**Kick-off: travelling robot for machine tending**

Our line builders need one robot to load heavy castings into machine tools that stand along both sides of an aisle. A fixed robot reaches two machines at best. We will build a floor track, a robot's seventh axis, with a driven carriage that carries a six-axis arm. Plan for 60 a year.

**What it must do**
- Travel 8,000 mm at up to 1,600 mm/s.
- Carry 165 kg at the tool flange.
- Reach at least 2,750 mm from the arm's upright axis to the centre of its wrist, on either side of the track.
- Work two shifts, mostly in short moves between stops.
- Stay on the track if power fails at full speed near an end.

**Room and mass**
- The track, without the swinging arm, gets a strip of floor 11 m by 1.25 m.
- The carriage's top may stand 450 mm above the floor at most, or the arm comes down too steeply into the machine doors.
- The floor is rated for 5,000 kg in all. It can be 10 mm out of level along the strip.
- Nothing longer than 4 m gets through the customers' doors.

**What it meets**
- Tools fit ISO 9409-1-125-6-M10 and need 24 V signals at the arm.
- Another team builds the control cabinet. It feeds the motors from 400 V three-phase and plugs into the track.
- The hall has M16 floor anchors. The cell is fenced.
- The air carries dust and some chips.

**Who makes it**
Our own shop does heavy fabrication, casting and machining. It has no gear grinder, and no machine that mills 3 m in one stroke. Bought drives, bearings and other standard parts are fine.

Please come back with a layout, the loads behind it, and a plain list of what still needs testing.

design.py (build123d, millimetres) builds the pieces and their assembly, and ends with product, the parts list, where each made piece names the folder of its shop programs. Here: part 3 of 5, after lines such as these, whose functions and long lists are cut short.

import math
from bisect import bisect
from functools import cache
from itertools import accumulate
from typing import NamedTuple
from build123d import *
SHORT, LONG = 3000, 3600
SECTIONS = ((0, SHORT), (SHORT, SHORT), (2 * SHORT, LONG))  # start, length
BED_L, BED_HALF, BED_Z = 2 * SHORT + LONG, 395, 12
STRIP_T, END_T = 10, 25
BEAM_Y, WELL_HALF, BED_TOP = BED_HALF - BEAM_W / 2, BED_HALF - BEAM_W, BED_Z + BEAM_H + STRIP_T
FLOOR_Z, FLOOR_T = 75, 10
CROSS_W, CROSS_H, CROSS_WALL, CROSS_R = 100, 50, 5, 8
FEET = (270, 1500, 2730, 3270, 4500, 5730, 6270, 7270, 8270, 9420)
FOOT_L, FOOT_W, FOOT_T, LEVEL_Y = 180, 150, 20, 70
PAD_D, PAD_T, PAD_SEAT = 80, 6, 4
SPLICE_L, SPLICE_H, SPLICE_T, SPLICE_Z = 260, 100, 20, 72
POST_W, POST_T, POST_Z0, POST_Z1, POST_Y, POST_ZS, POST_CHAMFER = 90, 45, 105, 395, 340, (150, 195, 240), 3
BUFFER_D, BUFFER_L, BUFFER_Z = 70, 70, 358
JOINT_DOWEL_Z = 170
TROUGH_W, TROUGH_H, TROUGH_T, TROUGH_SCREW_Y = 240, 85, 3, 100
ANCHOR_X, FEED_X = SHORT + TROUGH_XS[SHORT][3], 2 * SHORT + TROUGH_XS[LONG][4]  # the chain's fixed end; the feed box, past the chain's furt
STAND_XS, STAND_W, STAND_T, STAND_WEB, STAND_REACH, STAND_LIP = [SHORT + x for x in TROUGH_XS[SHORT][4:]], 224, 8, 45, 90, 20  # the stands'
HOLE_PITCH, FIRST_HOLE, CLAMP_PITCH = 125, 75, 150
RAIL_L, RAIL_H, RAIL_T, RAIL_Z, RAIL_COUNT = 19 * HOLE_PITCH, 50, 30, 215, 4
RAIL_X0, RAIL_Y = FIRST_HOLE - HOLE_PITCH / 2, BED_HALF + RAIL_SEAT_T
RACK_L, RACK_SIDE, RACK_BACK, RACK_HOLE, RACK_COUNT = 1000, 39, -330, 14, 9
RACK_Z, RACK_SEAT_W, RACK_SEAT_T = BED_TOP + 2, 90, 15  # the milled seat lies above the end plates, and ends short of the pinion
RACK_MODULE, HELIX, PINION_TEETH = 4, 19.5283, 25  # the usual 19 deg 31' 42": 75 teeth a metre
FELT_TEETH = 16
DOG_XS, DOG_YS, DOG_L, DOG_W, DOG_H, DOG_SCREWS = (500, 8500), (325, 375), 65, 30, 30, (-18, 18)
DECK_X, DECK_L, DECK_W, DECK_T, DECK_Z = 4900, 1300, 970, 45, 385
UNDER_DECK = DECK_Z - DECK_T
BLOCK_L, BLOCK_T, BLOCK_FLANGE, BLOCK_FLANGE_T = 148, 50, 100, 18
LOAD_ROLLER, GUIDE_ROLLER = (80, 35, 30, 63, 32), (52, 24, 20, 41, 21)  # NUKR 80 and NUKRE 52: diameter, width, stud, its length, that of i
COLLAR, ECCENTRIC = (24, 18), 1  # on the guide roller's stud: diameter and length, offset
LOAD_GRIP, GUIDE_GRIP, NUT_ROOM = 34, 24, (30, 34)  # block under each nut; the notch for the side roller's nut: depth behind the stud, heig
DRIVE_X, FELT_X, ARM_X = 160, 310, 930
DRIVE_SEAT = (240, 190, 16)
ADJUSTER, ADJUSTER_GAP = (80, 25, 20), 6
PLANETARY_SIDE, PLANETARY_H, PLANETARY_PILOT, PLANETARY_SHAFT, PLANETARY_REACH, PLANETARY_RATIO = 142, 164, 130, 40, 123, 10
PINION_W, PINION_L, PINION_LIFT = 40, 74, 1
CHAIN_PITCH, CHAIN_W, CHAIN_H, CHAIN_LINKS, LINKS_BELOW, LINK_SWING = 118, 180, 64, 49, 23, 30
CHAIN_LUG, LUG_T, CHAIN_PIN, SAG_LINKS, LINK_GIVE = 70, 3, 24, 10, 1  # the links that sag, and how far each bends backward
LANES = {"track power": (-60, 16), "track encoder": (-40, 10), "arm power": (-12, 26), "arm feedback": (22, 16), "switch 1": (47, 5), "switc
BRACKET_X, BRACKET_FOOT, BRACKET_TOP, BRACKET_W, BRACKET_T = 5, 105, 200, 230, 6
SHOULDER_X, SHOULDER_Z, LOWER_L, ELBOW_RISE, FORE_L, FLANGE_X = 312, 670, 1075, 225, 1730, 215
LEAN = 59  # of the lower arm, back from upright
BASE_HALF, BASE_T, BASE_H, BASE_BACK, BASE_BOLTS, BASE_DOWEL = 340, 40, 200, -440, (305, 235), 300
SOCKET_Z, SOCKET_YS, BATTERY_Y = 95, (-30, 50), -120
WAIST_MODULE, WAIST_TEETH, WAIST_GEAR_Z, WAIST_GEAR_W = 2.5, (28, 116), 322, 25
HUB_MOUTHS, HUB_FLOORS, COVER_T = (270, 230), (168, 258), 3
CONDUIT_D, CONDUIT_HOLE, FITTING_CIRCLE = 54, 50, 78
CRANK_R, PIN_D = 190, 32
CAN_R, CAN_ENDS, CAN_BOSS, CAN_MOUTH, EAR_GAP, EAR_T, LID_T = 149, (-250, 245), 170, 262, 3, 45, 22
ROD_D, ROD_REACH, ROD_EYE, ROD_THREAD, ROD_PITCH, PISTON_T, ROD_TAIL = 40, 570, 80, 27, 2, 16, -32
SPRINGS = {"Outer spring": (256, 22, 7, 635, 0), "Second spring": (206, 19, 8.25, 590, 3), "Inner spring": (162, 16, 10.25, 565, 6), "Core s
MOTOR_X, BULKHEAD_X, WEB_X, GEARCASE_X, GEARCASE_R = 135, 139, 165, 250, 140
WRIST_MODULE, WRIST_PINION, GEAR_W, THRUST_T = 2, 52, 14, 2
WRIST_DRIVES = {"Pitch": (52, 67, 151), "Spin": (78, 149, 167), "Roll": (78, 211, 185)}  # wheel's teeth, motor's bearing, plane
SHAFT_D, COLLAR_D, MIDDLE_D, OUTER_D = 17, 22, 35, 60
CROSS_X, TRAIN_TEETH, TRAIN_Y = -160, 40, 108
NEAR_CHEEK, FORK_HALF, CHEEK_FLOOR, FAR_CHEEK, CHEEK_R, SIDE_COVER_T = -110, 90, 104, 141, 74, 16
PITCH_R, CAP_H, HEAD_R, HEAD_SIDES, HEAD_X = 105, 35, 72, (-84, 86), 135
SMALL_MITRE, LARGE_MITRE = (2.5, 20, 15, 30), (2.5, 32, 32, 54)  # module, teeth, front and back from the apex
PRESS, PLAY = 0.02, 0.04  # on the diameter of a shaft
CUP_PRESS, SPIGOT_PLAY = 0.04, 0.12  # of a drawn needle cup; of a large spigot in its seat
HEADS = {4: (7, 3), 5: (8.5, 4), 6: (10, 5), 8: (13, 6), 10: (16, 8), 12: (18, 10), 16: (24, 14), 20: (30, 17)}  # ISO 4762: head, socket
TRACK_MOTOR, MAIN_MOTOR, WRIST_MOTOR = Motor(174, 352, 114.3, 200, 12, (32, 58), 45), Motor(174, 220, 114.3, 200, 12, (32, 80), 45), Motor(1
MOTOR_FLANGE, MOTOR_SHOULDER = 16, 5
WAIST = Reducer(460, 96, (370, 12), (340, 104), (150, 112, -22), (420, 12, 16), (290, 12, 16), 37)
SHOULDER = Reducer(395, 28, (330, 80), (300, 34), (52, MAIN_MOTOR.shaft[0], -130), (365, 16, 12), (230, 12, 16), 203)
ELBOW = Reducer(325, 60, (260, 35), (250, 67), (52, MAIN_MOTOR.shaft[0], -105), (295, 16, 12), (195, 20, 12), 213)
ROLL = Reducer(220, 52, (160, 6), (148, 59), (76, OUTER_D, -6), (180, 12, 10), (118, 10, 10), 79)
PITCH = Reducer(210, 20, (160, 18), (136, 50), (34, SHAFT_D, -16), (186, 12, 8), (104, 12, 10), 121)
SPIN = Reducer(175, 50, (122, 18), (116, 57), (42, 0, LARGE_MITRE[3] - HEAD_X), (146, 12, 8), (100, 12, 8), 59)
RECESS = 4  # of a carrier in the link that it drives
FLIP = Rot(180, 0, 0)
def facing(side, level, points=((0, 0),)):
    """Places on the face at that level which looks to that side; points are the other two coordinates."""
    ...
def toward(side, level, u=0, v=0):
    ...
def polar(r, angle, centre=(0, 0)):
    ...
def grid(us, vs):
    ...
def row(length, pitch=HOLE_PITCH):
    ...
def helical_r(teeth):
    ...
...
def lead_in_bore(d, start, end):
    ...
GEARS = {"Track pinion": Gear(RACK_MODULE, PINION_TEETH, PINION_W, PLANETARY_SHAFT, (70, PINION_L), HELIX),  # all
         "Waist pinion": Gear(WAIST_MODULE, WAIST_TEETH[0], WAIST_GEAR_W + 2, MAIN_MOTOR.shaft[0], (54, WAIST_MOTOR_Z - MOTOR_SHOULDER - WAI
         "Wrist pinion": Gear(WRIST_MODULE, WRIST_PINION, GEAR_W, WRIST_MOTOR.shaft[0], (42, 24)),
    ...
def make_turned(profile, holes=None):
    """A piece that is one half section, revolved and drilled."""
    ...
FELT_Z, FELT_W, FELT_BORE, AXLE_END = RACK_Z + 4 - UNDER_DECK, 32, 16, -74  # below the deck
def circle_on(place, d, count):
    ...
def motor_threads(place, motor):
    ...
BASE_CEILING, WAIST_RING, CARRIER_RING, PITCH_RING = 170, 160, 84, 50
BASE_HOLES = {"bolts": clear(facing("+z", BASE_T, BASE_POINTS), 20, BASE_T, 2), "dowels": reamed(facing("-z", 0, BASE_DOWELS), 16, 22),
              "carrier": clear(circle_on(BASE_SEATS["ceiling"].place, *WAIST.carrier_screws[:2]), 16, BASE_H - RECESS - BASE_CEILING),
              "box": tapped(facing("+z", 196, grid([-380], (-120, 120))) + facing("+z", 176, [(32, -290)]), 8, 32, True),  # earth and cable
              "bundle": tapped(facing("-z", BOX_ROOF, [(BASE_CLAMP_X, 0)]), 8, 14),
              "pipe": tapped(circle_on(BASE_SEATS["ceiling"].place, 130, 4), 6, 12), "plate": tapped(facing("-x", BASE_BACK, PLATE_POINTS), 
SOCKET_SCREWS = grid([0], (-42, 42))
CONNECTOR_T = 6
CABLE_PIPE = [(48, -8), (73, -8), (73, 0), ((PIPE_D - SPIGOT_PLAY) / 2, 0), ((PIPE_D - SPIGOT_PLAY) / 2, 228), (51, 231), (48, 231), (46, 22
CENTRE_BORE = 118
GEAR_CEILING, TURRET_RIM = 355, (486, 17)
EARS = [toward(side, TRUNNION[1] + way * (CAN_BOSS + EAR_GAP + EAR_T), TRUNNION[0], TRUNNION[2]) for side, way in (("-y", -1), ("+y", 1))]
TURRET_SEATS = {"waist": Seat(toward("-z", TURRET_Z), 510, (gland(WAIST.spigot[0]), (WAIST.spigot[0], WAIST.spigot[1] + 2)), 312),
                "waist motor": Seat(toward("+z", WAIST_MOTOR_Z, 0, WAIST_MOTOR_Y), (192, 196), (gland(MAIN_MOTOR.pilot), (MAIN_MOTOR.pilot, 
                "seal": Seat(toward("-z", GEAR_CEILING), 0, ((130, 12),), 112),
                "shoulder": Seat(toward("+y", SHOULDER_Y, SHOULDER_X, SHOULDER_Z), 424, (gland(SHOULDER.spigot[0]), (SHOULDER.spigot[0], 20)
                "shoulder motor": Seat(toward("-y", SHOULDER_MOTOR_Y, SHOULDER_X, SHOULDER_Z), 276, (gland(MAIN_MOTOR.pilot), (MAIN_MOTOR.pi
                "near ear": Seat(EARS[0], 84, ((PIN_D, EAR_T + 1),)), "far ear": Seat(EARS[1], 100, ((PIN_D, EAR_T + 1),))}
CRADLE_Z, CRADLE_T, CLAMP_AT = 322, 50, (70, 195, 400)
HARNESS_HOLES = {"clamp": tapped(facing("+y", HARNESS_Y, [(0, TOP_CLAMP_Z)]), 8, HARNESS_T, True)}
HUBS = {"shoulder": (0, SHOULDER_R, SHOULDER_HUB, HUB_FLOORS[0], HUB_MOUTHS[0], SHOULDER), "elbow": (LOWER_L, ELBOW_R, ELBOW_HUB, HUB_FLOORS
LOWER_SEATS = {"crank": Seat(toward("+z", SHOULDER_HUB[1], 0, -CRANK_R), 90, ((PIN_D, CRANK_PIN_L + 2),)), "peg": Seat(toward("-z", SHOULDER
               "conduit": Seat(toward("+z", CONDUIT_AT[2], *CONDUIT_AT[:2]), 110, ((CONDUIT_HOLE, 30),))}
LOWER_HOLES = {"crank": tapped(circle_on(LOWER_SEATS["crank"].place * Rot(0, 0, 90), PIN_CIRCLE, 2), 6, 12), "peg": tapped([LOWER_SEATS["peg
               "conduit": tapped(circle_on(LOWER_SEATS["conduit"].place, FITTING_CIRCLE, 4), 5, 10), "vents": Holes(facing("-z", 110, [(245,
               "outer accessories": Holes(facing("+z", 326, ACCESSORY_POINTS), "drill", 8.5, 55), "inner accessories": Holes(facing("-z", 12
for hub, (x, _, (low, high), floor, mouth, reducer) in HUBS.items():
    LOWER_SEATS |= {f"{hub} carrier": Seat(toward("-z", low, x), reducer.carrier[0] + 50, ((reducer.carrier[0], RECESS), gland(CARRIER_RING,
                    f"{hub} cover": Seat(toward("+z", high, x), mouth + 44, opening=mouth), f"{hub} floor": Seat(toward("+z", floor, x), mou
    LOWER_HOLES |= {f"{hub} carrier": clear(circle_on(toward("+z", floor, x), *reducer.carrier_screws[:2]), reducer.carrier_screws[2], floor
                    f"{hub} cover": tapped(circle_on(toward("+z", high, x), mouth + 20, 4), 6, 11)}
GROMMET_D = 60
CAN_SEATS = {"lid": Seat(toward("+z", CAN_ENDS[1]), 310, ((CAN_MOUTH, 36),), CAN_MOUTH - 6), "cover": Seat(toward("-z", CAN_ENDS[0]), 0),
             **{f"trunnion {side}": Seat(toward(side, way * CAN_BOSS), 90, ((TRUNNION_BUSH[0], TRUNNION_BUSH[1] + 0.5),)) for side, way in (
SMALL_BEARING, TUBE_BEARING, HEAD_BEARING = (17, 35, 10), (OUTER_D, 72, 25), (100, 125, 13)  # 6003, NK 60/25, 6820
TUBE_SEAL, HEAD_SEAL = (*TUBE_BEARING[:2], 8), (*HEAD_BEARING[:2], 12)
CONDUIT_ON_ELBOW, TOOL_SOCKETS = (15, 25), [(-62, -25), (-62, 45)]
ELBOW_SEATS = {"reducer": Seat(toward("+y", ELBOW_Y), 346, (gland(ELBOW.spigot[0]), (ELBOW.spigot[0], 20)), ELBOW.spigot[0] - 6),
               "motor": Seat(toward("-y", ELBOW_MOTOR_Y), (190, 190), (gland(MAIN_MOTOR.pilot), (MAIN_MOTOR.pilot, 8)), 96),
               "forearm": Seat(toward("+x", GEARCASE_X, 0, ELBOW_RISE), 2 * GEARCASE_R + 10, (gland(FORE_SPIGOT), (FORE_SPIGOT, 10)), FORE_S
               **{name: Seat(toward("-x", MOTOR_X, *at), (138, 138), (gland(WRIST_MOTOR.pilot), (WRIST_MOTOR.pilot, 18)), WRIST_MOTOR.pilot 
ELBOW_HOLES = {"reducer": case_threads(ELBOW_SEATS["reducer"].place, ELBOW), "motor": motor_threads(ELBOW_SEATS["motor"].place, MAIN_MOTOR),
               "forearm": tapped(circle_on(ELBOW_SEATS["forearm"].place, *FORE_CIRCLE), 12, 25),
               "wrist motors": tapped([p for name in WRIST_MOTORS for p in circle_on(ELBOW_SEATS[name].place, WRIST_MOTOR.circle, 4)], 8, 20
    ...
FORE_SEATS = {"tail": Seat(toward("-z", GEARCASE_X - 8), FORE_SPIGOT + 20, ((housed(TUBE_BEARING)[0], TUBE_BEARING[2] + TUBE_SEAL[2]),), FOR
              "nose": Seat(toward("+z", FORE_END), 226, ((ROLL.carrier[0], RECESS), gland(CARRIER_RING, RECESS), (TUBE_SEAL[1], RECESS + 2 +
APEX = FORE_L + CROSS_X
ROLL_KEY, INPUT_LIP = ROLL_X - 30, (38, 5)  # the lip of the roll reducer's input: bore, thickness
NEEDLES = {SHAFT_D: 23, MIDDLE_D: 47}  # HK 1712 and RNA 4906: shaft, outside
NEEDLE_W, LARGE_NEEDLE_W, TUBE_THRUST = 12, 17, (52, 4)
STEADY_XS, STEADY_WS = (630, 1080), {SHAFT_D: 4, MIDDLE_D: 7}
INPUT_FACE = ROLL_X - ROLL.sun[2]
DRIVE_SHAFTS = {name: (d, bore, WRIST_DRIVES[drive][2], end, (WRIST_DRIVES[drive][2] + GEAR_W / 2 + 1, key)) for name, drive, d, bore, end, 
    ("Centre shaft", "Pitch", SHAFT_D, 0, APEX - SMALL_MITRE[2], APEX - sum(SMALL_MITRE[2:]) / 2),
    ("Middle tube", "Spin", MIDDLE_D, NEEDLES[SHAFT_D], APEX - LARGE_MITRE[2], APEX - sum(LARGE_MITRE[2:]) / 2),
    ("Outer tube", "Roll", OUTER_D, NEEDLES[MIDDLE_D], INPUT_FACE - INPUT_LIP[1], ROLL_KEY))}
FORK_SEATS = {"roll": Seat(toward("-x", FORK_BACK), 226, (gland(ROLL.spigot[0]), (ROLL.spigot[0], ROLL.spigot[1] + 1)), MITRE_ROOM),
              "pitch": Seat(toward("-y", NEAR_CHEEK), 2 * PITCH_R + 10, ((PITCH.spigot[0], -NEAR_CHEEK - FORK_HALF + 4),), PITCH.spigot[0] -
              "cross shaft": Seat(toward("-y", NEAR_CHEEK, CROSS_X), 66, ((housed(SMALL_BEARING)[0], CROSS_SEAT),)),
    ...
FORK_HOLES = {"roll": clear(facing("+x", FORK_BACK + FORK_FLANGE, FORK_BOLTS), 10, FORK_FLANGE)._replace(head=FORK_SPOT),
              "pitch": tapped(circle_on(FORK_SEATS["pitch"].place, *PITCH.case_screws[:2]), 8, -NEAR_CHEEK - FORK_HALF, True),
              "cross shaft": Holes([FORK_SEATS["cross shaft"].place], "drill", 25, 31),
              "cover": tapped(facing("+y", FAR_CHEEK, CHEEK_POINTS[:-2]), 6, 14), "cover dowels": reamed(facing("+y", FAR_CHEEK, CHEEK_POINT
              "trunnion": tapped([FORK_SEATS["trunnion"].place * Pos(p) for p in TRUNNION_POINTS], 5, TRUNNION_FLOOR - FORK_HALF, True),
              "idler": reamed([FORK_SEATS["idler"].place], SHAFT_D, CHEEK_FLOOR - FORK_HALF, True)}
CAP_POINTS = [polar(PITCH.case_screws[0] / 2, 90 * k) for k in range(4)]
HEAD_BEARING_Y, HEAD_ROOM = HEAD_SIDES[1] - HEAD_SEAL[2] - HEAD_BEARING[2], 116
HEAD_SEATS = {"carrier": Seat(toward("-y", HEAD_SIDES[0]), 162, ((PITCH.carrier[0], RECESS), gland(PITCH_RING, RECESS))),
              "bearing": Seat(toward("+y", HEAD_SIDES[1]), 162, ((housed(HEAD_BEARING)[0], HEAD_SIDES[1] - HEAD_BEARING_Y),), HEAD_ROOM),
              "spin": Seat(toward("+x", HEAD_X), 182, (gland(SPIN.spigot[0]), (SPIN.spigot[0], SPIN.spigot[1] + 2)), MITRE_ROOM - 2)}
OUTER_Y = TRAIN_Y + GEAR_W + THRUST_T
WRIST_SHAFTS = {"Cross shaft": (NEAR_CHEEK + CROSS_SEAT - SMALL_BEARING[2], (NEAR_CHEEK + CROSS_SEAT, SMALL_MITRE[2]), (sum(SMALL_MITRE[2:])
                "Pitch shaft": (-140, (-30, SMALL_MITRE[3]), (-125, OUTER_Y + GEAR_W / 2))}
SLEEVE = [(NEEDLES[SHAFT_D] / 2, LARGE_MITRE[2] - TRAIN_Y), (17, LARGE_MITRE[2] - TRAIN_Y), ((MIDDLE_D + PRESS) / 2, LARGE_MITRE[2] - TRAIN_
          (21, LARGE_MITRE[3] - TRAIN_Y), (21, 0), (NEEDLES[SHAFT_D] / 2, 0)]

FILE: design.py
SLEEVE_RIB = (21, SLEEVE[0][1] + NEEDLE_W + 1, GEAR_W - NEEDLE_W - 1)  # the needle cups stop on it
SLEEVE_KEY = sum(LARGE_MITRE[2:]) / 2 - TRAIN_Y


def make_sleeve_gear():
    with BuildPart() as gear:
        spur(WRIST_MODULE, TRAIN_TEETH, GEAR_W)
        turn(SLEEVE)
        lead_in_bore(NEEDLES[SHAFT_D], SLEEVE[0][1], GEAR_W)
        turn(drum(26, *SLEEVE_RIB[1:], SLEEVE_RIB[0]))
        key_shape(MIDDLE_D, SLEEVE_KEY)
    return gear.part


def make_idler_gear():
    with BuildPart() as gear:
        spur(WRIST_MODULE, TRAIN_TEETH, GEAR_W)
        lead_in_bore(NEEDLES[SHAFT_D], 0, GEAR_W)
    return gear.part


IDLER_PIN = [(0, FORK_HALF + 1), (8, FORK_HALF + 1), ((SHAFT_D + PRESS) / 2, FORK_HALF + 2), ((SHAFT_D + PRESS) / 2, CHEEK_FLOOR), (14, CHEEK_FLOOR), (14, TRAIN_Y - THRUST_T),
             ((SHAFT_D - PRESS) / 2, TRAIN_Y - THRUST_T), ((SHAFT_D - PRESS) / 2, FAR_CHEEK + 7), (8, FAR_CHEEK + 8), (0, FAR_CHEEK + 8)]


def make_idler_pin():
    return make_turned(IDLER_PIN)


TOOL_T = FLANGE_X - HEAD_X - SPIN.carrier[1]
# ISO 9409-1-125-6-M10: pilot 80 H7, six M10 and a dowel of 10 on a circle of 125, outside 160
TOOL_FLANGE = [(40, -TOOL_T), (SPIN.carrier[0] / 2, -TOOL_T), (SPIN.carrier[0] / 2, 0.6 - TOOL_T - RECESS), (SPIN.carrier[0] / 2 + 0.6, -TOOL_T - RECESS), (79, -TOOL_T - RECESS), (80, 1 - TOOL_T - RECESS), (80, -1), (79, 0), (41, 0), (40, -1)]
TOOL_HOLES = {"screws": clear(circle_on(toward("+z", 0), *SPIN.carrier_screws[:2]), 8, TOOL_T, 10), "tool": tapped(facing("+z", 0, [polar(62.5, 60 * k) for k in range(6)]), 10, 16),
              "dowel": reamed(facing("+z", 0, [polar(62.5, 90)]), 10, 12)}


def make_tool_flange():
    return make_turned(TOOL_FLANGE, TOOL_HOLES)


# ---------------------------------------------------------------- bought parts
@cache
def make_screw(standard, m, length):
    head, socket = HEADS[m]
    shank = [(0, -length), (m / 2 - 0.6, -length), (m / 2, 0.6 - length), (m / 2, 0)]
    with BuildPart() as screw:
        if standard == "ISO7380":
            turn([*shank, (0.875 * m, 0), (0.875 * m, 0.1 * m), (0.7 * m, 0.36 * m), (0.42 * m, 0.55 * m), (0, 0.55 * m)])
            prism(hexagon(socket - 1), "z", 0.15 * m, m, Mode.SUBTRACT)
        elif standard == "ISO4026":
            turn([*shank, (0, 0)])
            prism(hexagon(m / 2), "z", -0.4 * length, 0, Mode.SUBTRACT)
        else:
            turn([*shank, (head / 2, 0), (head / 2, 0.9 * m), (head / 2 - 0.1 * m, m), (0, m)])
            prism(hexagon(socket), "z", 0.45 * m, m, Mode.SUBTRACT)
    return screw.part


def make_nut(m, af, height):
    corner = af / math.sqrt(3)
    with BuildPart() as nut:
        prism(hexagon(af), "z", 0, height)
        turn([(m / 2, 0), (af / 2 - 0.5, 0), (corner + 0.5, 0.2 * height), (corner + 0.5, 0.8 * height), (af / 2 - 0.5, height), (m / 2, height)], mode=Mode.INTERSECT)
    return nut.part


def make_ring(bore, outside, width):
    return make_turned(drum(outside, 0, width, bore))


def make_steady(shaft):
    """Both rings as one, with the play that lets it float"""
    return make_ring(shaft, NEEDLES[shaft] - PLAY, STEADY_WS[shaft])


def make_dowel(d, length):
    return make_turned(drum(d, 0, length, edge=d / 10))


def make_diamond_pin(d, length, land, play, tight):
    """The lower half is pressed in, H7/s6. The upper half is relieved at 30 deg to two lands, and gives way along x."""
    r, head, end = (d + tight) / 2, (d - play) / 2, length / 2
    side = [(land / 2, -r), (land / 2 + r * math.tan(math.radians(30)), 0), (land / 2, r), (d, r), (d, -r)]
    with BuildPart() as pin:
        turn([*drum(2 * r, -end, end, edge=d / 10)[:3], (r, 0), (head, 0), *drum(d - play, -end, end, edge=d / 10)[3:]])
        for hand in (-1, 1):
            prism(handed(side, hand), "z", 0, end, Mode.SUBTRACT)
    return pin.part


def make_key():
    with BuildPart() as key:
        key_shape(SHAFT_D, 0, mode=Mode.ADD)
    return key.part


def make_race(bearing, outer):
    """One ring of a sealed ball bearing; the row of balls is a rib on the inner one."""
    bore, outside, width = bearing
    r = bore / 2 + 0.2 * (outside - bore) + (0.03 if outer else 0)
    return make_turned([((outside if outer else bore) / 2, 0), (r, 0), (r, 0.3 * width), (r + 1.5, width / 2), (r, 0.7 * width), (r, width), ((outside if outer else bore) / 2, width)])


def make_seal(shaft, outside, width):
    """Lip and rubber shell are drawn free, a little into shaft and seat."""
    r = shaft / 2
    return make_turned([(outside / 2 + 0.15, 0), (outside / 2 + 0.15, width), (r + 1, width), (r - 0.5, 0.3 * width), (r + 1, 0.1 * width), (r + 3, 0.2 * width), (r + 3.5, width - 2), (outside / 2 - 2, width - 2), (outside / 2 - 2, 0)])


def make_o_ring(d):
    with BuildPart() as o_ring:
        Torus((d + cord(d)) / 2, cord(d) / 2)
    return o_ring.part


def make_grease_nipple():
    with BuildPart() as nipple:
        turn([(0, -8), (4, -8), (4, 0), (2.4, 3), (2.4, 6), (3.25, 7.5), (2, 9.5), (0, 9.5)])
        prism(hexagon(9), "z", 0, 3)
    return nipple.part


def make_earth_lug():
    with BuildPart() as lug:
        prism(oblong(30, 16, 6, (7, 0)), "z", 0, 2)
        turn(drum(8, 14, 30), [toward("+x", 0, 0, 4.5)])
        Hole(4.2)
    return lug.part


HARNESS_D, CLAMP_H, CLAMP_W = 40, 53, 24


def make_cable_clamp(bore=HARNESS_D):
    side = bore + 12
    with BuildPart() as clamp:
        turn([(0, -12), (4, -12), (4, 0), (11, 0), (11, CLAMP_H - side / 2), (0, CLAMP_H - side / 2)])
        prism(oblong(side, side, 8, (0, CLAMP_H)), "y", -CLAMP_W / 2, CLAMP_W / 2)
        turn(drum(bore, -CLAMP_W / 2, CLAMP_W / 2), [toward("+y", 0, 0, CLAMP_H)], Mode.SUBTRACT)
    return clamp.part


def make_buffer():
    r = BUFFER_D / 2
    return make_turned([(0, -37), (6, -37), (6, 0), (r, 0), (r, 0.45 * BUFFER_L, 40), (0.55 * r, BUFFER_L, 14), (0, BUFFER_L)])


RACK_HOLES = {"screws": clear(facing("+z", RACK_SIDE, grid([x - RAIL_X0 for x in row(RACK_L)], [RACK_HOLE])), 8, RACK_SIDE, 13)}
RACK_PITCH = RACK_L / 75


def make_rack():
    line, slope, lean = RACK_SIDE - RACK_MODULE, math.tan(math.radians(20)), math.tan(math.radians(HELIX))
    root, top = line - 1.25 * RACK_MODULE, RACK_SIDE + 1
    gap = lambda y: RACK_PITCH / 4 + 0.05 + (y - line) * slope / math.cos(math.radians(HELIX))
    teeth = [(k * RACK_PITCH + way * gap(y), y) for k in range(-2, 77) for way, y in ((-1, top), (-1, root), (1, root), (1, top))]
    with BuildPart() as rack:
        Box(RACK_L, RACK_SIDE, RACK_SIDE, align=Align.MIN)
        add(Solid.extrude(outline([*teeth, (teeth[-1][0], top + 5), (teeth[0][0], top + 5)]).face(), Vector(lean, 0, 1) * RACK_SIDE), mode=Mode.SUBTRACT)
        drill(RACK_HOLES)
    return rack.part


def roller_race(roller, gap=0):
    d, width, stud = roller[:3]
    r = 0.8 * stud + gap
    return [(r, 0.2 * width - gap), (r + 3, 0.2 * width - gap), (r + 3, 0.8 * width + gap), (r, 0.8 * width + gap), (r, width + 1)]


def make_roller_stud(roller):
    """A guide roller is turned to the rail on its eccentric collar, and its nut then clamps it."""
    width, stud, length = roller[1:4]
    with BuildPart() as pin:
        turn([(0, -length), (stud / 2 - 1, -length), (stud / 2, 1 - length), (stud / 2, 0), (0.8 * stud, 0), *roller_race(roller), (0, width + 1)])
        if roller is GUIDE_ROLLER:
            turn(drum(COLLAR[0] - PLAY, -COLLAR[1], 1, edge=0.5), [Pos(ECCENTRIC, 0, 0)])
        prism(hexagon(stud / 2), "z", width - 7, width + 1, Mode.SUBTRACT)
    return pin.part


def make_roller_ring(roller):
    """The tread's crown of R 500 is drawn straight"""
    d, width, stud = roller[:3]
    return make_turned([(0.8 * stud + 0.03, 1), *roller_race(roller, 0.03), (d / 2, width + 1, 1), (d / 2, 1, 1)])


def motor_holes(motor):
    return {"screws": clear(circle_on(toward("-z", -MOTOR_FLANGE), motor.circle, 4), motor.screw, MOTOR_FLANGE)}


def power_socket(motor):
    return toward("+x", motor.side / 2, 0, 32 - motor.length)


def encoder_socket(motor):
    return toward("+x", 0.3 * motor.side, 0, -motor.length - 0.6 * motor.cap)

def make_stator(motor):
    """Flange, wound stator and end bell, with the rotor's two bearing seats and the brake's room."""
    s, notch, r, end = motor.side / 2, motor.circle / 2 / math.sqrt(2) - motor.screw - 1, motor.shaft[0] / 2 + 4.03, -motor.length
    quarter = [(s, notch - 6), (notch, notch), (notch - 6, s)]
    with BuildPart() as stator:
        prism(oblong(motor.side, motor.side, 12), "z", -MOTOR_FLANGE, 0)
        prism([tuple(Vector(p).rotate(Axis.Z, a))[:2] for a in (0, 90, 180, 270) for p in quarter], "z", end, -MOTOR_FLANGE)
        turn([(0, 0), ((motor.pilot - PLAY) / 2, 0), ((motor.pilot - PLAY) / 2, 4), (motor.pilot / 2 - 1, 5), (0, 5)])
        turn(drum(0.22 * motor.side, -2, 24, edge=2), [power_socket(motor)])
        turn([(0, 6), (r, 6), (r, -20), (0.55 * s, -20), (0.55 * s, end + 50), (r, end + 50), (r, end + 36), (0.66 * s, end + 36), (0.66 * s, end), (0, end)], mode=Mode.SUBTRACT)
        drill(motor_holes(motor))
    return stator.part


ROTOR_HOLES = {"draw bolt": tapped(facing("+z", MAIN_MOTOR.shaft[1]), 12, 28)}  # DIN 748 shaft end 32 x 80 with a DIN 332 thread


def make_rotor(motor):
    (d, length), s, end = motor.shaft, motor.side / 2, -motor.length
    r = (d - PRESS / 2) / 2  # h6: the hub slides on, and nothing is pressed through the motor's bearings
    with BuildPart() as rotor:
        turn([(0, length), (r - 1, length), (r, length - 1), (r, MOTOR_SHOULDER), (d / 2 + 4, MOTOR_SHOULDER), (d / 2 + 4, -20.1), (0.55 * s - 1, -20.1), (0.55 * s - 1, end + 50.1), (d / 2 + 4, end + 50.1), (d / 2 + 4, end + 2), (5, end + 2), (5, end - 12), (0, end - 12)])
        key_shape(d, length / 2 + 7, length - 18, Mode.ADD)
        drill(ROTOR_HOLES if motor is MAIN_MOTOR else {})
    return rotor.part


def make_brake(motor):
    return make_turned(drum(0.66 * motor.side, 4 - motor.length, 36 - motor.length, motor.shaft[0] + 9))


def make_encoder(motor):
    s, end = motor.side / 2, -motor.length
    with BuildPart() as cap:
        turn([(5.5, end), (0.93 * s, end), (0.93 * s, end - 0.25 * motor.cap, 3), (0.68 * s, end - 0.28 * motor.cap, 3), (0.6 * s, end - motor.cap, 7), (0, end - motor.cap), (0, end - 14), (5.5, end - 14)])
        turn(drum(0.5 * motor.cap, -8, 20, edge=1), [encoder_socket(motor)])
    return cap.part


def race(d, t, gap=0):
    """The line between two parts of a reducer that run on each other, with the row of rollers as a rib."""
    r = (d - SPIGOT_PLAY) / 2 + gap
    return [(r, 0.2 * t - gap), (r + 3, 0.2 * t - gap), (r + 3, 0.6 * t + gap), (r, 0.6 * t + gap)]


def case_holes(reducer):
    d, count, m = reducer.case_screws
    if reducer is ROLL:
        return {"screws": tapped(circle_on(toward("-z", 0), d, count), m, 2 * m), "driver": Holes(circle_on(toward("-z", -ROLL.spigot[1]), *ROLL.carrier_screws[:2]), "drill", 18, 2)}
    if reducer is PITCH:
        return {"screws": clear(circle_on(toward("-z", 0), d, count), m, reducer.t, m + 1), "cap": tapped(facing("-z", 0, CAP_POINTS), 6, reducer.t, True)}
    return {"screws": clear(circle_on(toward("+z", reducer.t), d, count), m, reducer.t, m + 1)}


def carrier_back(reducer):
    return (3 if reducer is ROLL else 1) - reducer.spigot[1]


def carrier_holes(reducer):
    (d, count, m), back, face = reducer.carrier_screws, carrier_back(reducer), reducer.carrier[1]
    if reducer in (ROLL, PITCH):
        return {"screws": clear(circle_on(toward("-z", back), d, count), m, face - back, m + 1)}
    return {"screws": tapped(circle_on(toward("+z", face), d, count), m, 2 * m)}


def make_case(reducer):
    r, length = (reducer.spigot[0] - SPIGOT_PLAY) / 2, reducer.spigot[1]
    inner = race(reducer.carrier[0], reducer.t, 0.04)
    tail = [(r - 6, -length), (r - 6, -18), (r - 1, -18), (r, -17)] if length > 18 else [(r - 1, -length), (r, 1 - length)]
    nose = [(r, reducer.t), (r, reducer.t + 19), (r - 1, reducer.t + 20)] if reducer is PITCH else []
    top = nose[-1][1] if nose else reducer.t
    shield = [(inner[0][0], 2 - length), (ROLL.sun[0] / 2 + 0.5, 2 - length), (ROLL.sun[0] / 2 + 0.5, -length)] if reducer is ROLL else [(inner[0][0], -length)]
    return make_turned([*shield, *tail, (r, 0), *drum(reducer.d, 0, reducer.t, edge=1)[1:-1], *nose, (inner[0][0], top), *inner[::-1]], case_holes(reducer))


def make_carrier(reducer):
    outer, inner = race(reducer.carrier[0], reducer.t), race(reducer.sun[0], reducer.t, 0.04)
    back, face = carrier_back(reducer), reducer.carrier[1]
    return make_turned([(inner[0][0], back), (outer[0][0], back), *outer, (outer[0][0], face - 0.8), (outer[0][0] - 0.8, face), (inner[0][0], face), *inner[::-1]], carrier_holes(reducer))


WAIST_INPUT_HOLES = {"gear": tapped(circle_on(toward("-z", WAIST.sun[2]), 135, 8), 6, 15)}


def make_input(reducer):
    (d, bore, start), end = reducer.sun, reducer.carrier[1] - 3
    outer = race(d, reducer.t)
    with BuildPart() as sun:
        turn([(bore / 2, start), (outer[0][0], start), *outer, (outer[0][0], end), (bore / 2, end)])
        if reducer is WAIST:
            turn(drum(CENTRE_BORE - PLAY, start - 8, start, bore))
            drill(WAIST_INPUT_HOLES)
        elif reducer is SPIN:
            turn(drum(MIDDLE_D + PRESS, LARGE_MITRE[2] - HEAD_X, start))
            key_shape(MIDDLE_D, sum(LARGE_MITRE[2:]) / 2 - HEAD_X, mode=Mode.ADD)
        elif reducer is ROLL:
            turn(drum(bore + 2, start, start + INPUT_LIP[1], INPUT_LIP[0]))
            keyway(bore, start + INPUT_LIP[1], end)
        else:
            keyway(bore, start, end)
    return sun.part


PLANETARY_HOLES = {"screws": clear(facing("+z", 15, PLANETARY_POINTS), 10, 15), "motor": motor_threads(toward("+z", PLANETARY_H), TRACK_MOTOR)}


def make_planetary_case():
    with BuildPart() as case:
        prism(oblong(PLANETARY_SIDE, PLANETARY_SIDE, 10), "z", 0, 15)
        prism(oblong(PLANETARY_SIDE, PLANETARY_SIDE, 34), "z", 15, PLANETARY_H - 50)
        prism(oblong(TRACK_MOTOR.side, TRACK_MOTOR.side, 10), "z", PLANETARY_H - 50, PLANETARY_H)
        turn(drum(PLANETARY_PILOT - PLAY, -14, 2, edge=1))
        turn(drum(18, 15, PLANETARY_H), facing("+z", 0, PLANETARY_POINTS), Mode.SUBTRACT)
        turn([(0, -14), (27.53, -14), (27.53, 20), (50, 20), (50, 80), (26.03, 80), (26.03, 95), (30, 95), (30, 105), (26.03, 105), (26.03, PLANETARY_H - 8), (TRACK_MOTOR.pilot / 2, PLANETARY_H - 8), (TRACK_MOTOR.pilot / 2, PLANETARY_H), (0, PLANETARY_H)], mode=Mode.SUBTRACT)
        drill(PLANETARY_HOLES)
    return case.part


PINION_Z = RACK_Z + PINION_LIFT - DECK_Z - DRIVE_SEAT[2]  # it passes 3 above the joint plates and 6 beside the rack seat
OUTPUT_HOLES = {"pinion": tapped(facing("-z", -PLANETARY_REACH), 12, 30)}


def make_planetary_output():
    r, shoulder = (PLANETARY_SHAFT + PRESS) / 2, PINION_Z + PINION_L
    with BuildPart() as output:
        turn([(0, -PLANETARY_REACH), (r - 1, -PLANETARY_REACH), (r, 1 - PLANETARY_REACH), (r, shoulder), (27.5, shoulder), (27.5, 20.1), (49, 20.1), (49, 79.9), (0, 79.9)])
        key_shape(PLANETARY_SHAFT, shoulder - 35, 60, Mode.ADD)
        drill(OUTPUT_HOLES)
    return output.part


def make_planetary_input():
    bore, top = TRACK_MOTOR.shaft[0], PLANETARY_H - 10
    r = bore / 2
    with BuildPart() as sun:
        turn([(0, 80.5), (26, 80.5), (26, 95.1), (29.5, 95.1), (29.5, 104.9), (26, 104.9), (26, top), (r, top), (r, 100), (0, 100)])
        keyway(bore, 100, top)
    return sun.part


def make_mitre(mitre, bore):
    """A stock mitre gear with its apex at the origin."""
    module, teeth, front, back = mitre
    r, c = module * teeth / 2, math.sqrt(0.5)
    on_cone = lambda height, scale: (scale * (r + height * c), scale * (r - height * c))
    toe = (front + 0.3) / on_cone(module, 1)[1]
    heights = [(radius - r / c, 180 / teeth - angle / c) for radius, angle in dict(flank(module, teeth / c, thinning=0.02)).items()]
    heights.append((1.3 * module, 1.1 * heights[-1][1]))
    gap = lambda scale: Wire.make_polygon([(*polar(on_cone(h, scale)[0], way * a), on_cone(h, scale)[1] + on_cone(h, scale)[0] * (1 - math.cos(math.radians(a)))) for way in (-1, 1) for h, a in heights[::way]])
    with BuildPart() as gear:
        turn([(bore / 2, front), (on_cone(module, toe)[0] - 0.3, front), on_cone(module, toe), on_cone(module, 1), on_cone(-2 * module, 1), (0.75 * r, on_cone(-2 * module, 1)[1]), (0.75 * r, back), (bore / 2, back)])
        with PolarLocations(0, teeth, 180 / teeth):
            add(Solid.make_loft([gap(0.55), gap(1.1)], ruled=True), mode=Mode.SUBTRACT)
        keyway(bore, 0, back)
    return gear.part


LUG_HOLES = {"screws": clear(facing("+z", LUG_T, grid([0], (-TROUGH_SCREW_Y, TROUGH_SCREW_Y))), 8, LUG_T)}


def side_plates(inset, t, length):
    for y in (CHAIN_W / 2 - inset - t / 2, inset + t / 2 - CHAIN_W / 2):
        with BuildSketch(Plane.XZ.offset(y)) as plate:
            SlotCenterPoint((length / 2, 0), (0, 0), CHAIN_H - 0.2)
        extrude(plate.sketch, t / 2, both=True)


def make_chain_link(inner):
    """Two side plates and four cross bars; an inner link's pins snap into the outer ones."""
    pins, inset = facing("+y", 0, grid((0, CHAIN_PITCH), [0])), 7.3 if inner else 0
    with BuildPart() as link:
        side_plates(inset, 7, CHAIN_PITCH)
        for way, z in grid((-1, 1), (4 - CHAIN_H / 2, CHAIN_H / 2 - 4)):
            prism(oblong(20, 6, 0, (CHAIN_PITCH / 2 + way * 16, z)), "y", inset + 3 - CHAIN_W / 2, CHAIN_W / 2 - 3 - inset)
            prism(oblong(40, 6, 0, (CHAIN_PITCH / 2 + way * CHAIN_PITCH / 4, z)), "y", 15 - CHAIN_W / 2, CHAIN_W / 2 - 15)
        if inner:
            turn(drum(CHAIN_PIN - 0.3, CHAIN_W / 2 - 8, CHAIN_W / 2, edge=0.5), pins + [pin * FLIP for pin in pins])
        else:
            turn(drum(CHAIN_PIN, -CHAIN_W, CHAIN_W), pins, Mode.SUBTRACT)
    return link.part


def make_chain_end():
    with BuildPart() as end:
        side_plates(0, 7, CHAIN_LUG)
        prism(oblong(64, 2 * TROUGH_SCREW_Y + 22, 4, (CHAIN_LUG, 0)), "z", -CHAIN_H / 2, LUG_T - CHAIN_H / 2)
        turn(drum(CHAIN_PIN, -CHAIN_W, CHAIN_W), facing("+y", 0), Mode.SUBTRACT)
        prism(oblong(16, CHAIN_W - 20, 0, (CHAIN_LUG, 0)), "z", -CHAIN_H / 2, 20)  # strain relief
        for y, d in LANES.values():
            turn(drum(d, -8, 8), [toward("+x", CHAIN_LUG, y)], Mode.SUBTRACT)
        drill({"screws": clear([Pos(CHAIN_LUG, 0, -CHAIN_H / 2) * at for at in LUG_HOLES["screws"].places], 8, LUG_T)})
    return end.part


FEED_BOX = (90, 170, 66)


def make_feed_box():
    with BuildPart() as box:
        prism(oblong(40, 2 * TROUGH_SCREW_Y + 22, 4), "z", 0, LUG_T)
        prism(oblong(*FEED_BOX[:2], 8), "z", 0, FEED_BOX[2])
        turn(drum(40, 0, 22, edge=2), facing("+x", FEED_BOX[0] / 2 - 2, grid((-52, 0, 52), [CHAIN_H / 2])))
        drill(LUG_HOLES)
    return box.part


SWITCH_H = 34
SWITCH_HOLES = {"screws": clear(facing("-z", -SWITCH_H, SWITCH_SCREWS), 5, SWITCH_H, 12)}


def make_limit_switch():
    with BuildPart() as switch:
        prism(oblong(42, 42, 3), "z", -SWITCH_H, 0)
        drill(SWITCH_HOLES)
    return switch.part


def make_felt_gear():
    with BuildPart() as gear:
        helical(FELT_TEETH, FELT_W)
        Hole(FELT_BORE / 2)
    return gear.part


def make_lubricator():
    return make_turned([(0, 8), (4, 8), (4, 0), (9, 0), (9, -8), (26, -26), (26, -100, 4), (0, -100)])


SOCKET_HOLES = {"screws": clear(facing("+z", 5, SOCKET_SCREWS), 5, 5)}
PLUG_H, CONDUIT_H, FITTING_L = 70, 40, 22


def make_panel_unit(height):
    """A flanged heavy-duty socket with its plug, or the battery box."""
    with BuildPart() as unit:
        prism(oblong(58, 98, 6), "z", 0, 5)
        prism(oblong(54, 72, 8), "z", 5, height)
        prism(oblong(42, 64, 4), "z", -14, 0)
        drill(SOCKET_HOLES)
    return unit.part


FITTING_HOLES = {"screws": clear(circle_on(toward("+z", 7), FITTING_CIRCLE, 4), 5, 7)}


def make_conduit_connector():
    """A hollow flange that grips the conduit; the cables run through it."""
    with BuildPart() as fitting:
        prism(oblong(70, 70, 8), "z", 0, 7)
        turn([(0, -FITTING_L), (CONDUIT_HOLE / 2 - 0.3, -FITTING_L), (CONDUIT_HOLE / 2 - 0.3, 0), (CONDUIT_D / 2 + 4, 0), (CONDUIT_D / 2 + 4, CONDUIT_H, 2), (0, CONDUIT_H)])
        Hole(CONDUIT_HOLE / 2 - 2.5)
        drill(FITTING_HOLES)
    return fitting.part


def make_fitting(thread, outside, height):
    return make_turned([(0, -FITTING_L), (thread / 2, -FITTING_L), (thread / 2, 0), (outside / 2, 0), (outside / 2, 10), (outside / 2 - 3, 12), (outside / 2 - 3, height, 2), (0, height)])


def make_rod_end():
    with BuildPart() as eye:
        turn(drum(70, -16, 16, edge=2), [toward("+x", 0)])
        turn([(0, -ROD_EYE), (19, -ROD_EYE), (19, -52), (15, -40), (15, -20), (0, -20)])
        turn(drum(PIN_D, -20, 20), [toward("+x", 0)], Mode.SUBTRACT)
        turn(drum(ROD_THREAD, -ROD_EYE, 37 - ROD_EYE), mode=Mode.SUBTRACT)
    return eye.part


PIPE_GROMMET = [(43, -15), (46, -15), (46, 0), (52, 0), (52, 6, 3), (43, 6, 4)]
LEAD_GROMMET = [(7, -15), (10, -15), (10, 0), (14, 0), (14, 4, 2), (7, 4, 2)]


def make_grommet():
    r = GROMMET_D / 2
    return make_turned([(r - 5, -3), (r + 4, -3), (r + 4, 0), (r, 0), (r, COVER_T), (r + 4, COVER_T), (r + 4, COVER_T + 3), (r - 5, COVER_T + 3)])


# ---------------------------------------------------------------- where the copies stand
def spun(place, angle):
    return place * Rot(0, 0, angle)


def lifted(place, *heights):
    return [place * Pos(0, 0, h) for h in heights]


def meshing(bearing, wheel_angle, wheel_teeth, teeth):
    """The angle at which a pinion, standing at that bearing from its wheel, is in mesh."""
    return bearing + 180 + 180 / teeth + (bearing - wheel_angle) * wheel_teeth / teeth


def on_rack(x, teeth, rise=0):
    """The angle at which a helical gear at x is in mesh with the rack."""
    return -90 - math.degrees((DECK_X + x - RAIL_X0 - rise * math.tan(math.radians(HELIX))) % RACK_PITCH / helical_r(teeth))


def key_at(place, shaft, z):
    return place * Pos((shaft - SHAFT_D) / 2, 0, z)


def beside(side, y, x, z):
    return toward("+y" if side > 0 else "-y", side * y, x, z)


FOOT_PLACES = [Pos(x, side * BED_HALF, BED_Z) * Rot(0, 0, 90 - 90 * side) for x in FEET for side in (-1, 1)]
BED_ENDS = [Rot(0, 0, 180), Pos(BED_L, 0, 0)]
TRACK_SHAFT = spun(ON_DRIVE, on_rack(DRIVE_X, PINION_TEETH, PINION_LIFT))
FELT_AXIS = Pos(DECK_X + FELT_X, FELT_Y, UNDER_DECK)
LINES = {"Pitch": spun(ON_FORE, 180 / SMALL_MITRE[1]), "Spin": spun(ON_FORE, 180 / LARGE_MITRE[1]), "Roll": spun(ON_FORE, 180 / LARGE_MITRE[1])}
CROSS_AXIS, IDLER_AXIS, PITCH_AXIS = (ON_WRIST * toward("+y", 0, x) for x in (CROSS_X, CROSS_X / 2, 0))
SPIN_AXIS = spun(ON_WRIST * toward("+x", 0), 180 / LARGE_MITRE[1])
REDUCERS = {"Waist": (WAIST, ON_BASE * TURRET_SEATS["waist"].place, 0), "Shoulder": (SHOULDER, ON_BASE * TURRET_SEATS["shoulder"].place, 0),  # unit, place, angle of its input
            "Elbow": (ELBOW, ON_ELBOW * ELBOW_SEATS["reducer"].place, 0), "Roll": (ROLL, ON_WRIST * FORK_SEATS["roll"].place, -180 / LARGE_MITRE[1]),
            "Pitch": (PITCH, PITCH_AXIS * Pos(0, 0, NEAR_CHEEK - PITCH.t), 0), "Spin": (SPIN, ON_WRIST * HEAD_SEATS["spin"].place, 180 / LARGE_MITRE[1])}
MOTORS = {"Track": [(ON_DRIVE * toward("-z", PLANETARY_H), 0, 0)],  # place, angle of its sockets, angle of its rotor
          "Main": [(ON_BASE * TURRET_SEATS["waist motor"].place * FLIP, 180, -meshing(-90, 0, *WAIST_TEETH[::-1])), (ON_BASE * TURRET_SEATS["shoulder motor"].place * FLIP, 180, 0), (ON_ELBOW * ELBOW_SEATS["motor"].place * FLIP, 90, 0)],
          "Wrist": [(ON_ELBOW * toward("+x", MOTOR_X, *WRIST_MOTORS[name]), sockets, meshing(WRIST_DRIVES[name][1], 180 / mitre[1], WRIST_DRIVES[name][0], WRIST_PINION))
                    for name, sockets, mitre in (("Roll", 180, LARGE_MITRE), ("Spin", 180, LARGE_MITRE), ("Pitch", 270, SMALL_MITRE))]}
STUDS = {name: [at * block_seats(hand)[name].place * Pos(0, 0, -BLOCK_T) * FLIP for at, hand in BLOCK_PLACES] for name in ("load", "lift")}
GUIDE_STUDS = [bore * Pos(-ECCENTRIC, 0, 0) for bore in STUDS["lift"] + [at * block_holes(hand)["guide"].places[0] for at, hand in BLOCK_PLACES]]  # in their middle setting
BLOCK_PINS = [ON_DECK * at for at in DECK_HOLES["block dowels"].places]  # on the joint face, x along the line between a pair
COVER_PINS = [ON_WRIST * at * Rot(0, 0, 90) for at in FORK_HOLES["cover dowels"].places]
BASE_PINS = [spun(ON_BASE * Pos(x, y, 0), math.degrees(math.atan2(y, x))) for x, y in BASE_DOWELS]
ON_PLATE = ON_BASE * Pos(BASE_BACK, 0, 0)
BALL_BEARINGS = {"Shaft": (SMALL_BEARING, [*lifted(CROSS_AXIS, WRIST_SHAFTS["Cross shaft"][0], FAR_CHEEK), PITCH_AXIS * Pos(0, 0, FAR_CHEEK)]), "Head": (HEAD_BEARING, lifted(PITCH_AXIS, HEAD_BEARING_Y))}

PLACES = {name: [Pos(SECTIONS[k][0], side * BEAM_Y, 0)] for name, (side, k) in BEAMS.items()}
for word, length in (("short", SHORT), ("long", LONG)):
    starts = [x for x, size in SECTIONS if size == length]
    PLACES |= {f"Rail seat {word}": [spun(beside(side, BED_HALF, x + k * HOLE_PITCH * len(half_row(length)) + sum(rail_seat_ends(length)) * (side < 0), RAIL_Z), 90 - 90 * side)
                                     for x in starts for side in (-1, 1) for k in (0, 1)],
               f"Rack seat {word}": [Pos(x, -BEAM_Y, BED_TOP - STRIP_T) for x in starts], f"Cap strip {word}": [Pos(x, BEAM_Y, BED_TOP - STRIP_T) for x in starts],
               f"Floor plate {word}": [Pos(x, 0, FLOOR_Z) for x in starts], f"Trough {word}": [Pos(x, 0, FLOOR_Z) for x in starts]}
for name, (_, place, angle) in REDUCERS.items():
    PLACES |= {f"{name} reducer case": [place], f"{name} reducer carrier": [spun(place, -LEAN if name.lower() in HUBS else 0)], f"{name} reducer input": [spun(place, angle)]}
for name, motors in MOTORS.items():
    PLACES |= {f"{name} {part}": [spun(place, rotor if part == "rotor" else sockets) for place, sockets, rotor in motors] for part in ("stator", "rotor", "brake", "encoder")}
for name, (_, places) in BALL_BEARINGS.items():
    PLACES |= {f"{name} bearing inner": places, f"{name} bearing outer": places}
PLACES |= {
    "Rack seat front": PLACES["Rack seat short"] + PLACES["Rack seat long"],
    "End plate": [end * Pos(-END_T, 0, 0) for end in BED_ENDS],
    "Joint plate": [Pos(x + dx, 0, 0) for x, _ in SECTIONS[1:] for dx in (-END_T, 0)],
    "Joint dowel": [toward("+x", x - 20, side * BEAM_Y, JOINT_DOWEL_Z) for x, _ in SECTIONS[1:] for side in (-1, 1)],
    "Cross member": [Pos(x, 0, FLOOR_Z - FLOOR_T - CROSS_H / 2) for x in FEET],
    "Foot plate": FOOT_PLACES,
    "Gusset": [foot * Pos(way * (FOOT_L / 2 - 14), 0, FOOT_T) for foot in FOOT_PLACES for way in (-1, 1)],
    "Levelling screw": [foot * Pos(0, LEVEL_Y, PAD_SEAT - BED_Z) for foot in FOOT_PLACES],
    "Levelling nut": [foot * Pos(0, LEVEL_Y, FOOT_T) for foot in FOOT_PLACES],
    "Floor pad": [foot * Pos(0, LEVEL_Y, -BED_Z) for foot in FOOT_PLACES],
    "Splice plate": [beside(side, BED_HALF, x, SPLICE_Z) for x, _ in SECTIONS[1:] for side in (-1, 1)],
    "Stop post": [end * Pos(0, side * POST_Y, 0) for end in BED_ENDS for side in (-1, 1)],
    "Buffer": [end * toward("-x", 0, side * POST_Y, BUFFER_Z) for end in BED_ENDS for side in (-1, 1)],
    "Rail": [beside(side, RAIL_Y, RAIL_X0 + k * RAIL_L, RAIL_Z) for side in (-1, 1) for k in range(RAIL_COUNT)],
    "Rack": [Pos(RAIL_X0 + k * RACK_L, RACK_BACK, RACK_Z) for k in range(RACK_COUNT)],
    "Limit dog": [Pos(x, y, BED_TOP) for x, y in zip(DOG_XS, DOG_YS)],
    "Chain end": [FIXED_END, MOVING_END], "Chain link inner": LINK_PLACES[::2], "Chain link outer": LINK_PLACES[1::2],
    "Feed box": [Pos(FEED_X, 0, FLOOR_Z + TROUGH_T)], "Glide bar": [spun(Pos(GLIDE_X, 0, GLIDE_TOP - CHAIN_H), angle) for angle in (0, 180)],
    "Glide stand": [spun(Pos(x, 0, FLOOR_Z + TROUGH_T), angle) for x, angle in zip(STAND_XS, (0, 180))],
    "Carriage plate": [ON_DECK],
    "Roller block left": [at for at, hand in BLOCK_PLACES if hand > 0],
    "Roller block right": [at for at, hand in BLOCK_PLACES if hand < 0],
    "Block dowel": [at * Pos(0, 0, -15) for at in BLOCK_PINS[::2]], "Block diamond pin": BLOCK_PINS[1::2],
    "Load roller stud": STUDS["load"], "Load roller": STUDS["load"], "Guide roller stud": GUIDE_STUDS, "Guide roller": GUIDE_STUDS,
    "Load roller nut": [at * Pos(0, 0, -LOAD_GRIP) * FLIP for at in STUDS["load"]],
    "Guide roller washer": [at * Pos(0, 0, -GUIDE_GRIP) * FLIP for at in GUIDE_STUDS], "Guide roller nut": [at * Pos(0, 0, -GUIDE_GRIP - 3) * FLIP for at in GUIDE_STUDS],
    "Limit switch": [Pos(DECK_X + x, y, UNDER_DECK) for x, y in SWITCHES], "Lead grommet": [ON_DECK * Pos(LEAD_HOLE)],
    "Drive seat": [ON_DRIVE], "Track gearbox case": [ON_DRIVE], "Track gearbox input": [ON_DRIVE], "Track gearbox output": [TRACK_SHAFT],
    "Adjuster block": [ON_ADJUSTER], "Backlash nut": [ON_ADJUSTER * ADJUSTER_HOLES["bolt"].places[0] * Pos(0, 0, -ADJUSTER[1]) * FLIP],
    "Track pinion": lifted(TRACK_SHAFT, PINION_Z), "Pinion washer": [TRACK_SHAFT * Pos(0, 0, PINION_Z) * FLIP],
    "Felt axle": [FELT_AXIS], "Felt spacer": [FELT_AXIS], "Felt gear": lifted(spun(FELT_AXIS, on_rack(FELT_X, FELT_TEETH, UNDER_DECK + FELT_Z - RACK_Z)), FELT_Z), "Lubricator": lifted(FELT_AXIS, AXLE_END),
    "Chain bracket": [ON_DECK * Pos(BRACKET_X, 0, 0)],
    "Base": [ON_BASE], "Base dowel": lifted(BASE_PINS[0], -20), "Base diamond pin": BASE_PINS[1:], "Connector plate": [ON_PLATE],
    "Base connector": [ON_PLATE * toward("-x", -CONNECTOR_T, y, SOCKET_Z) for y in SOCKET_YS],
    "Battery box": [ON_PLATE * toward("-x", -CONNECTOR_T, BATTERY_Y, SOCKET_Z)],
    "Cable pipe": lifted(ON_BASE, BASE_CEILING), "Pipe grommet": lifted(ON_BASE, BASE_CEILING + CABLE_PIPE[5][1]), "Pipe seal": lifted(ON_BASE, GEAR_CEILING), "Centre gear": lifted(ON_BASE, WAIST_GEAR_Z),
    "Waist pinion": [spun(ON_BASE * Pos(0, WAIST_MOTOR_Y, WAIST_PINION_Z), meshing(-90, 0, *WAIST_TEETH[::-1]))],

    "Turret": [ON_BASE], "Lower arm": [ON_LOWER], "Stop peg": [ON_LOWER * LOWER_HOLES["peg"].places[0]], "Cable clamp": [ON_BASE * Pos(CLAMP_AT)],
    "Harness bracket": [ON_BASE], "Waist cable clamp": [spun(ON_BASE * BASE_HOLES["bundle"].places[0], 90), ON_BASE * HARNESS_HOLES["clamp"].places[0]],
    "Shoulder cover": [ON_LOWER * LOWER_SEATS["shoulder cover"].place], "Grommet": [ON_LOWER * LOWER_SEATS["shoulder cover"].place], "Elbow cover": [ON_LOWER * LOWER_SEATS["elbow cover"].place],
    "Crank pin": [spun(ON_LOWER * LOWER_SEATS["crank"].place, 90)], "Trunnion pin": [ON_BASE * ear for ear in EARS],
    "Trunnion bush": [ON_CAN * CAN_SEATS[f"trunnion {side}"].place * FLIP for side in ("-x", "+x")],
    "Balancer can": [ON_CAN], "Balancer cover": [ON_CAN * CAN_SEATS["cover"].place], "Balancer lid": lifted(ON_CAN, CAN_ENDS[1]), "Rod bush": lifted(ON_CAN, CAN_ENDS[1] - 20),
    "Balancer piston": lifted(ON_CAN, PISTON_Z), "Balancer rod": lifted(ON_CAN, PISTON_Z), "Piston nut": [ON_CAN * toward("-z", PISTON_Z - PISTON_T)], "Rod end": lifted(ON_CAN, PISTON_Z + ROD_REACH),
    **{name: lifted(ON_CAN, PISTON_Z + spring[4]) for name, spring in SPRINGS.items()},
    "Elbow housing": [ON_ELBOW], "Hood wrap": [ON_ELBOW], "Hood back": [ON_ELBOW], "Hood front": [ON_ELBOW],
    "Conduit connector": [ON_LOWER * LOWER_SEATS["conduit"].place, ON_ELBOW * toward("+x", WEB_X, *CONDUIT_ON_ELBOW)],
    "Tool socket": [ON_ELBOW * at for at in ELBOW_HOLES["sockets"].places],
    "Wrist pinion": [spun(place, rotor) * Pos(0, 0, WRIST_DRIVES[name][2] + GEAR_W - MOTOR_X) * FLIP for name, (place, _, rotor) in zip(("Roll", "Spin", "Pitch"), MOTORS["Wrist"])],
    **{f"{name} wheel": lifted(line, WRIST_DRIVES[name][2]) for name, line in LINES.items()},
    "Centre shaft": [LINES["Pitch"]], "Middle tube": [LINES["Spin"]], "Outer tube": [LINES["Roll"]],
    **{name: lifted(ON_FORE, STEADY_XS[0] - STEADY_WS[d], STEADY_XS[1]) for name, d in (("Shaft steady bearing", SHAFT_D), ("Tube steady bearing", MIDDLE_D))},
    "Tube thrust bearing": lifted(ON_FORE, DRIVE_SHAFTS["Outer tube"][2] - TUBE_THRUST[1], INPUT_FACE), "Mitre spacer": lifted(ON_FORE, APEX),
    "Forearm": [ON_FORE], "Tube bearing": lifted(ON_FORE, GEARCASE_X - 8), "Tube seal": [ON_FORE * seat.place * Pos(0, 0, TUBE_SEAL[2] - seat.bores[-1][1]) * FLIP for seat in FORE_SEATS.values()],
    "Key": [key_at(LINES[line], DRIVE_SHAFTS[name][0], z) for line, name in zip(LINES, DRIVE_SHAFTS) for z in DRIVE_SHAFTS[name][4]]
    + [key_at(axis, SHAFT_D, z) for axis, name in zip((CROSS_AXIS, PITCH_AXIS), WRIST_SHAFTS) for z in WRIST_SHAFTS[name][2]]
    + [key_at(axis, MIDDLE_D, TRAIN_Y + SLEEVE_KEY) for axis in (CROSS_AXIS, PITCH_AXIS)],
    "Small needle bearing": lifted(ON_FORE, DRIVE_SHAFTS["Middle tube"][2] + 0.5, DRIVE_SHAFTS["Middle tube"][3] - NEEDLE_W - 0.5)
    + [at for axis in (CROSS_AXIS, PITCH_AXIS) for at in lifted(axis, LARGE_MITRE[2] + 1, TRAIN_Y + 1)] + lifted(IDLER_AXIS, TRAIN_Y + 1, OUTER_Y + 1),
    "Large needle bearing": lifted(ON_FORE, DRIVE_SHAFTS["Outer tube"][2], DRIVE_SHAFTS["Outer tube"][3] - LARGE_NEEDLE_W),
    "Thrust washer": lifted(ON_FORE, DRIVE_SHAFTS["Middle tube"][2] - THRUST_T, DRIVE_SHAFTS["Middle tube"][3])
    + [at for axis in (CROSS_AXIS, PITCH_AXIS) for at in lifted(axis, SMALL_MITRE[3], OUTER_Y - THRUST_T)] + lifted(IDLER_AXIS, TRAIN_Y - THRUST_T, OUTER_Y - THRUST_T, OUTER_Y + GEAR_W),
    "Small mitre gear": [LINES["Pitch"] * Pos(0, 0, APEX) * FLIP, CROSS_AXIS],
    "Large mitre gear": [LINES["Spin"] * Pos(0, 0, APEX) * FLIP, CROSS_AXIS, PITCH_AXIS, SPIN_AXIS],
    "Wrist fork": [ON_WRIST], "Wrist cover": [ON_WRIST], "Wrist head": [ON_WRIST], "Wrist trunnion": [PITCH_AXIS], "Head seal": lifted(PITCH_AXIS, HEAD_SIDES[1] - HEAD_SEAL[2]),
    "Cover dowel": lifted(COVER_PINS[0], -8), "Cover diamond pin": COVER_PINS[1:],
    "Cross shaft": [CROSS_AXIS], "Pitch shaft": [PITCH_AXIS], "Idler pin": [IDLER_AXIS], "Sealing cap": lifted(CROSS_AXIS, NEAR_CHEEK + 1),
    "Sleeve gear": [axis * Pos(0, 0, TRAIN_Y) for axis in (CROSS_AXIS, PITCH_AXIS)], "Train gear": [axis * Pos(0, 0, OUTER_Y) for axis in (CROSS_AXIS, PITCH_AXIS)],
    "Idler gear": lifted(spun(IDLER_AXIS, 180 / TRAIN_TEETH), TRAIN_Y, OUTER_Y),
    "Pitch cap": [REDUCERS["Pitch"][1] * FLIP], "Tool flange": [ON_WRIST * toward("+x", FLANGE_X)],
}


def heads(piece, holes, lift=0, far_side=False):
    """Where the screws of those holes bear, on every copy of a piece."""
    seat = Pos(0, 0, -holes.depth) * FLIP if far_side else Pos(0, 0, lift - holes.head[1])
    return [at * hole * seat for at in PLACES[piece] for hole in holes.places]


LUG_XS = [ANCHOR_X, FEED_X]
PLACES |= {"Base washer": heads("Base", BASE_HOLES["bolts"]), "Seat washer": heads("Drive seat", DRIVE_SEAT_HOLES["screws"]), "Glide sleeve": heads("Glide bar", GLIDE_HOLES["screws"], -GLIDE_SLEEVE[2]),
           "Draw washer": [PLACES["Waist pinion"][0] * toward("-z", GEARS["Waist pinion"].recess[1])]}
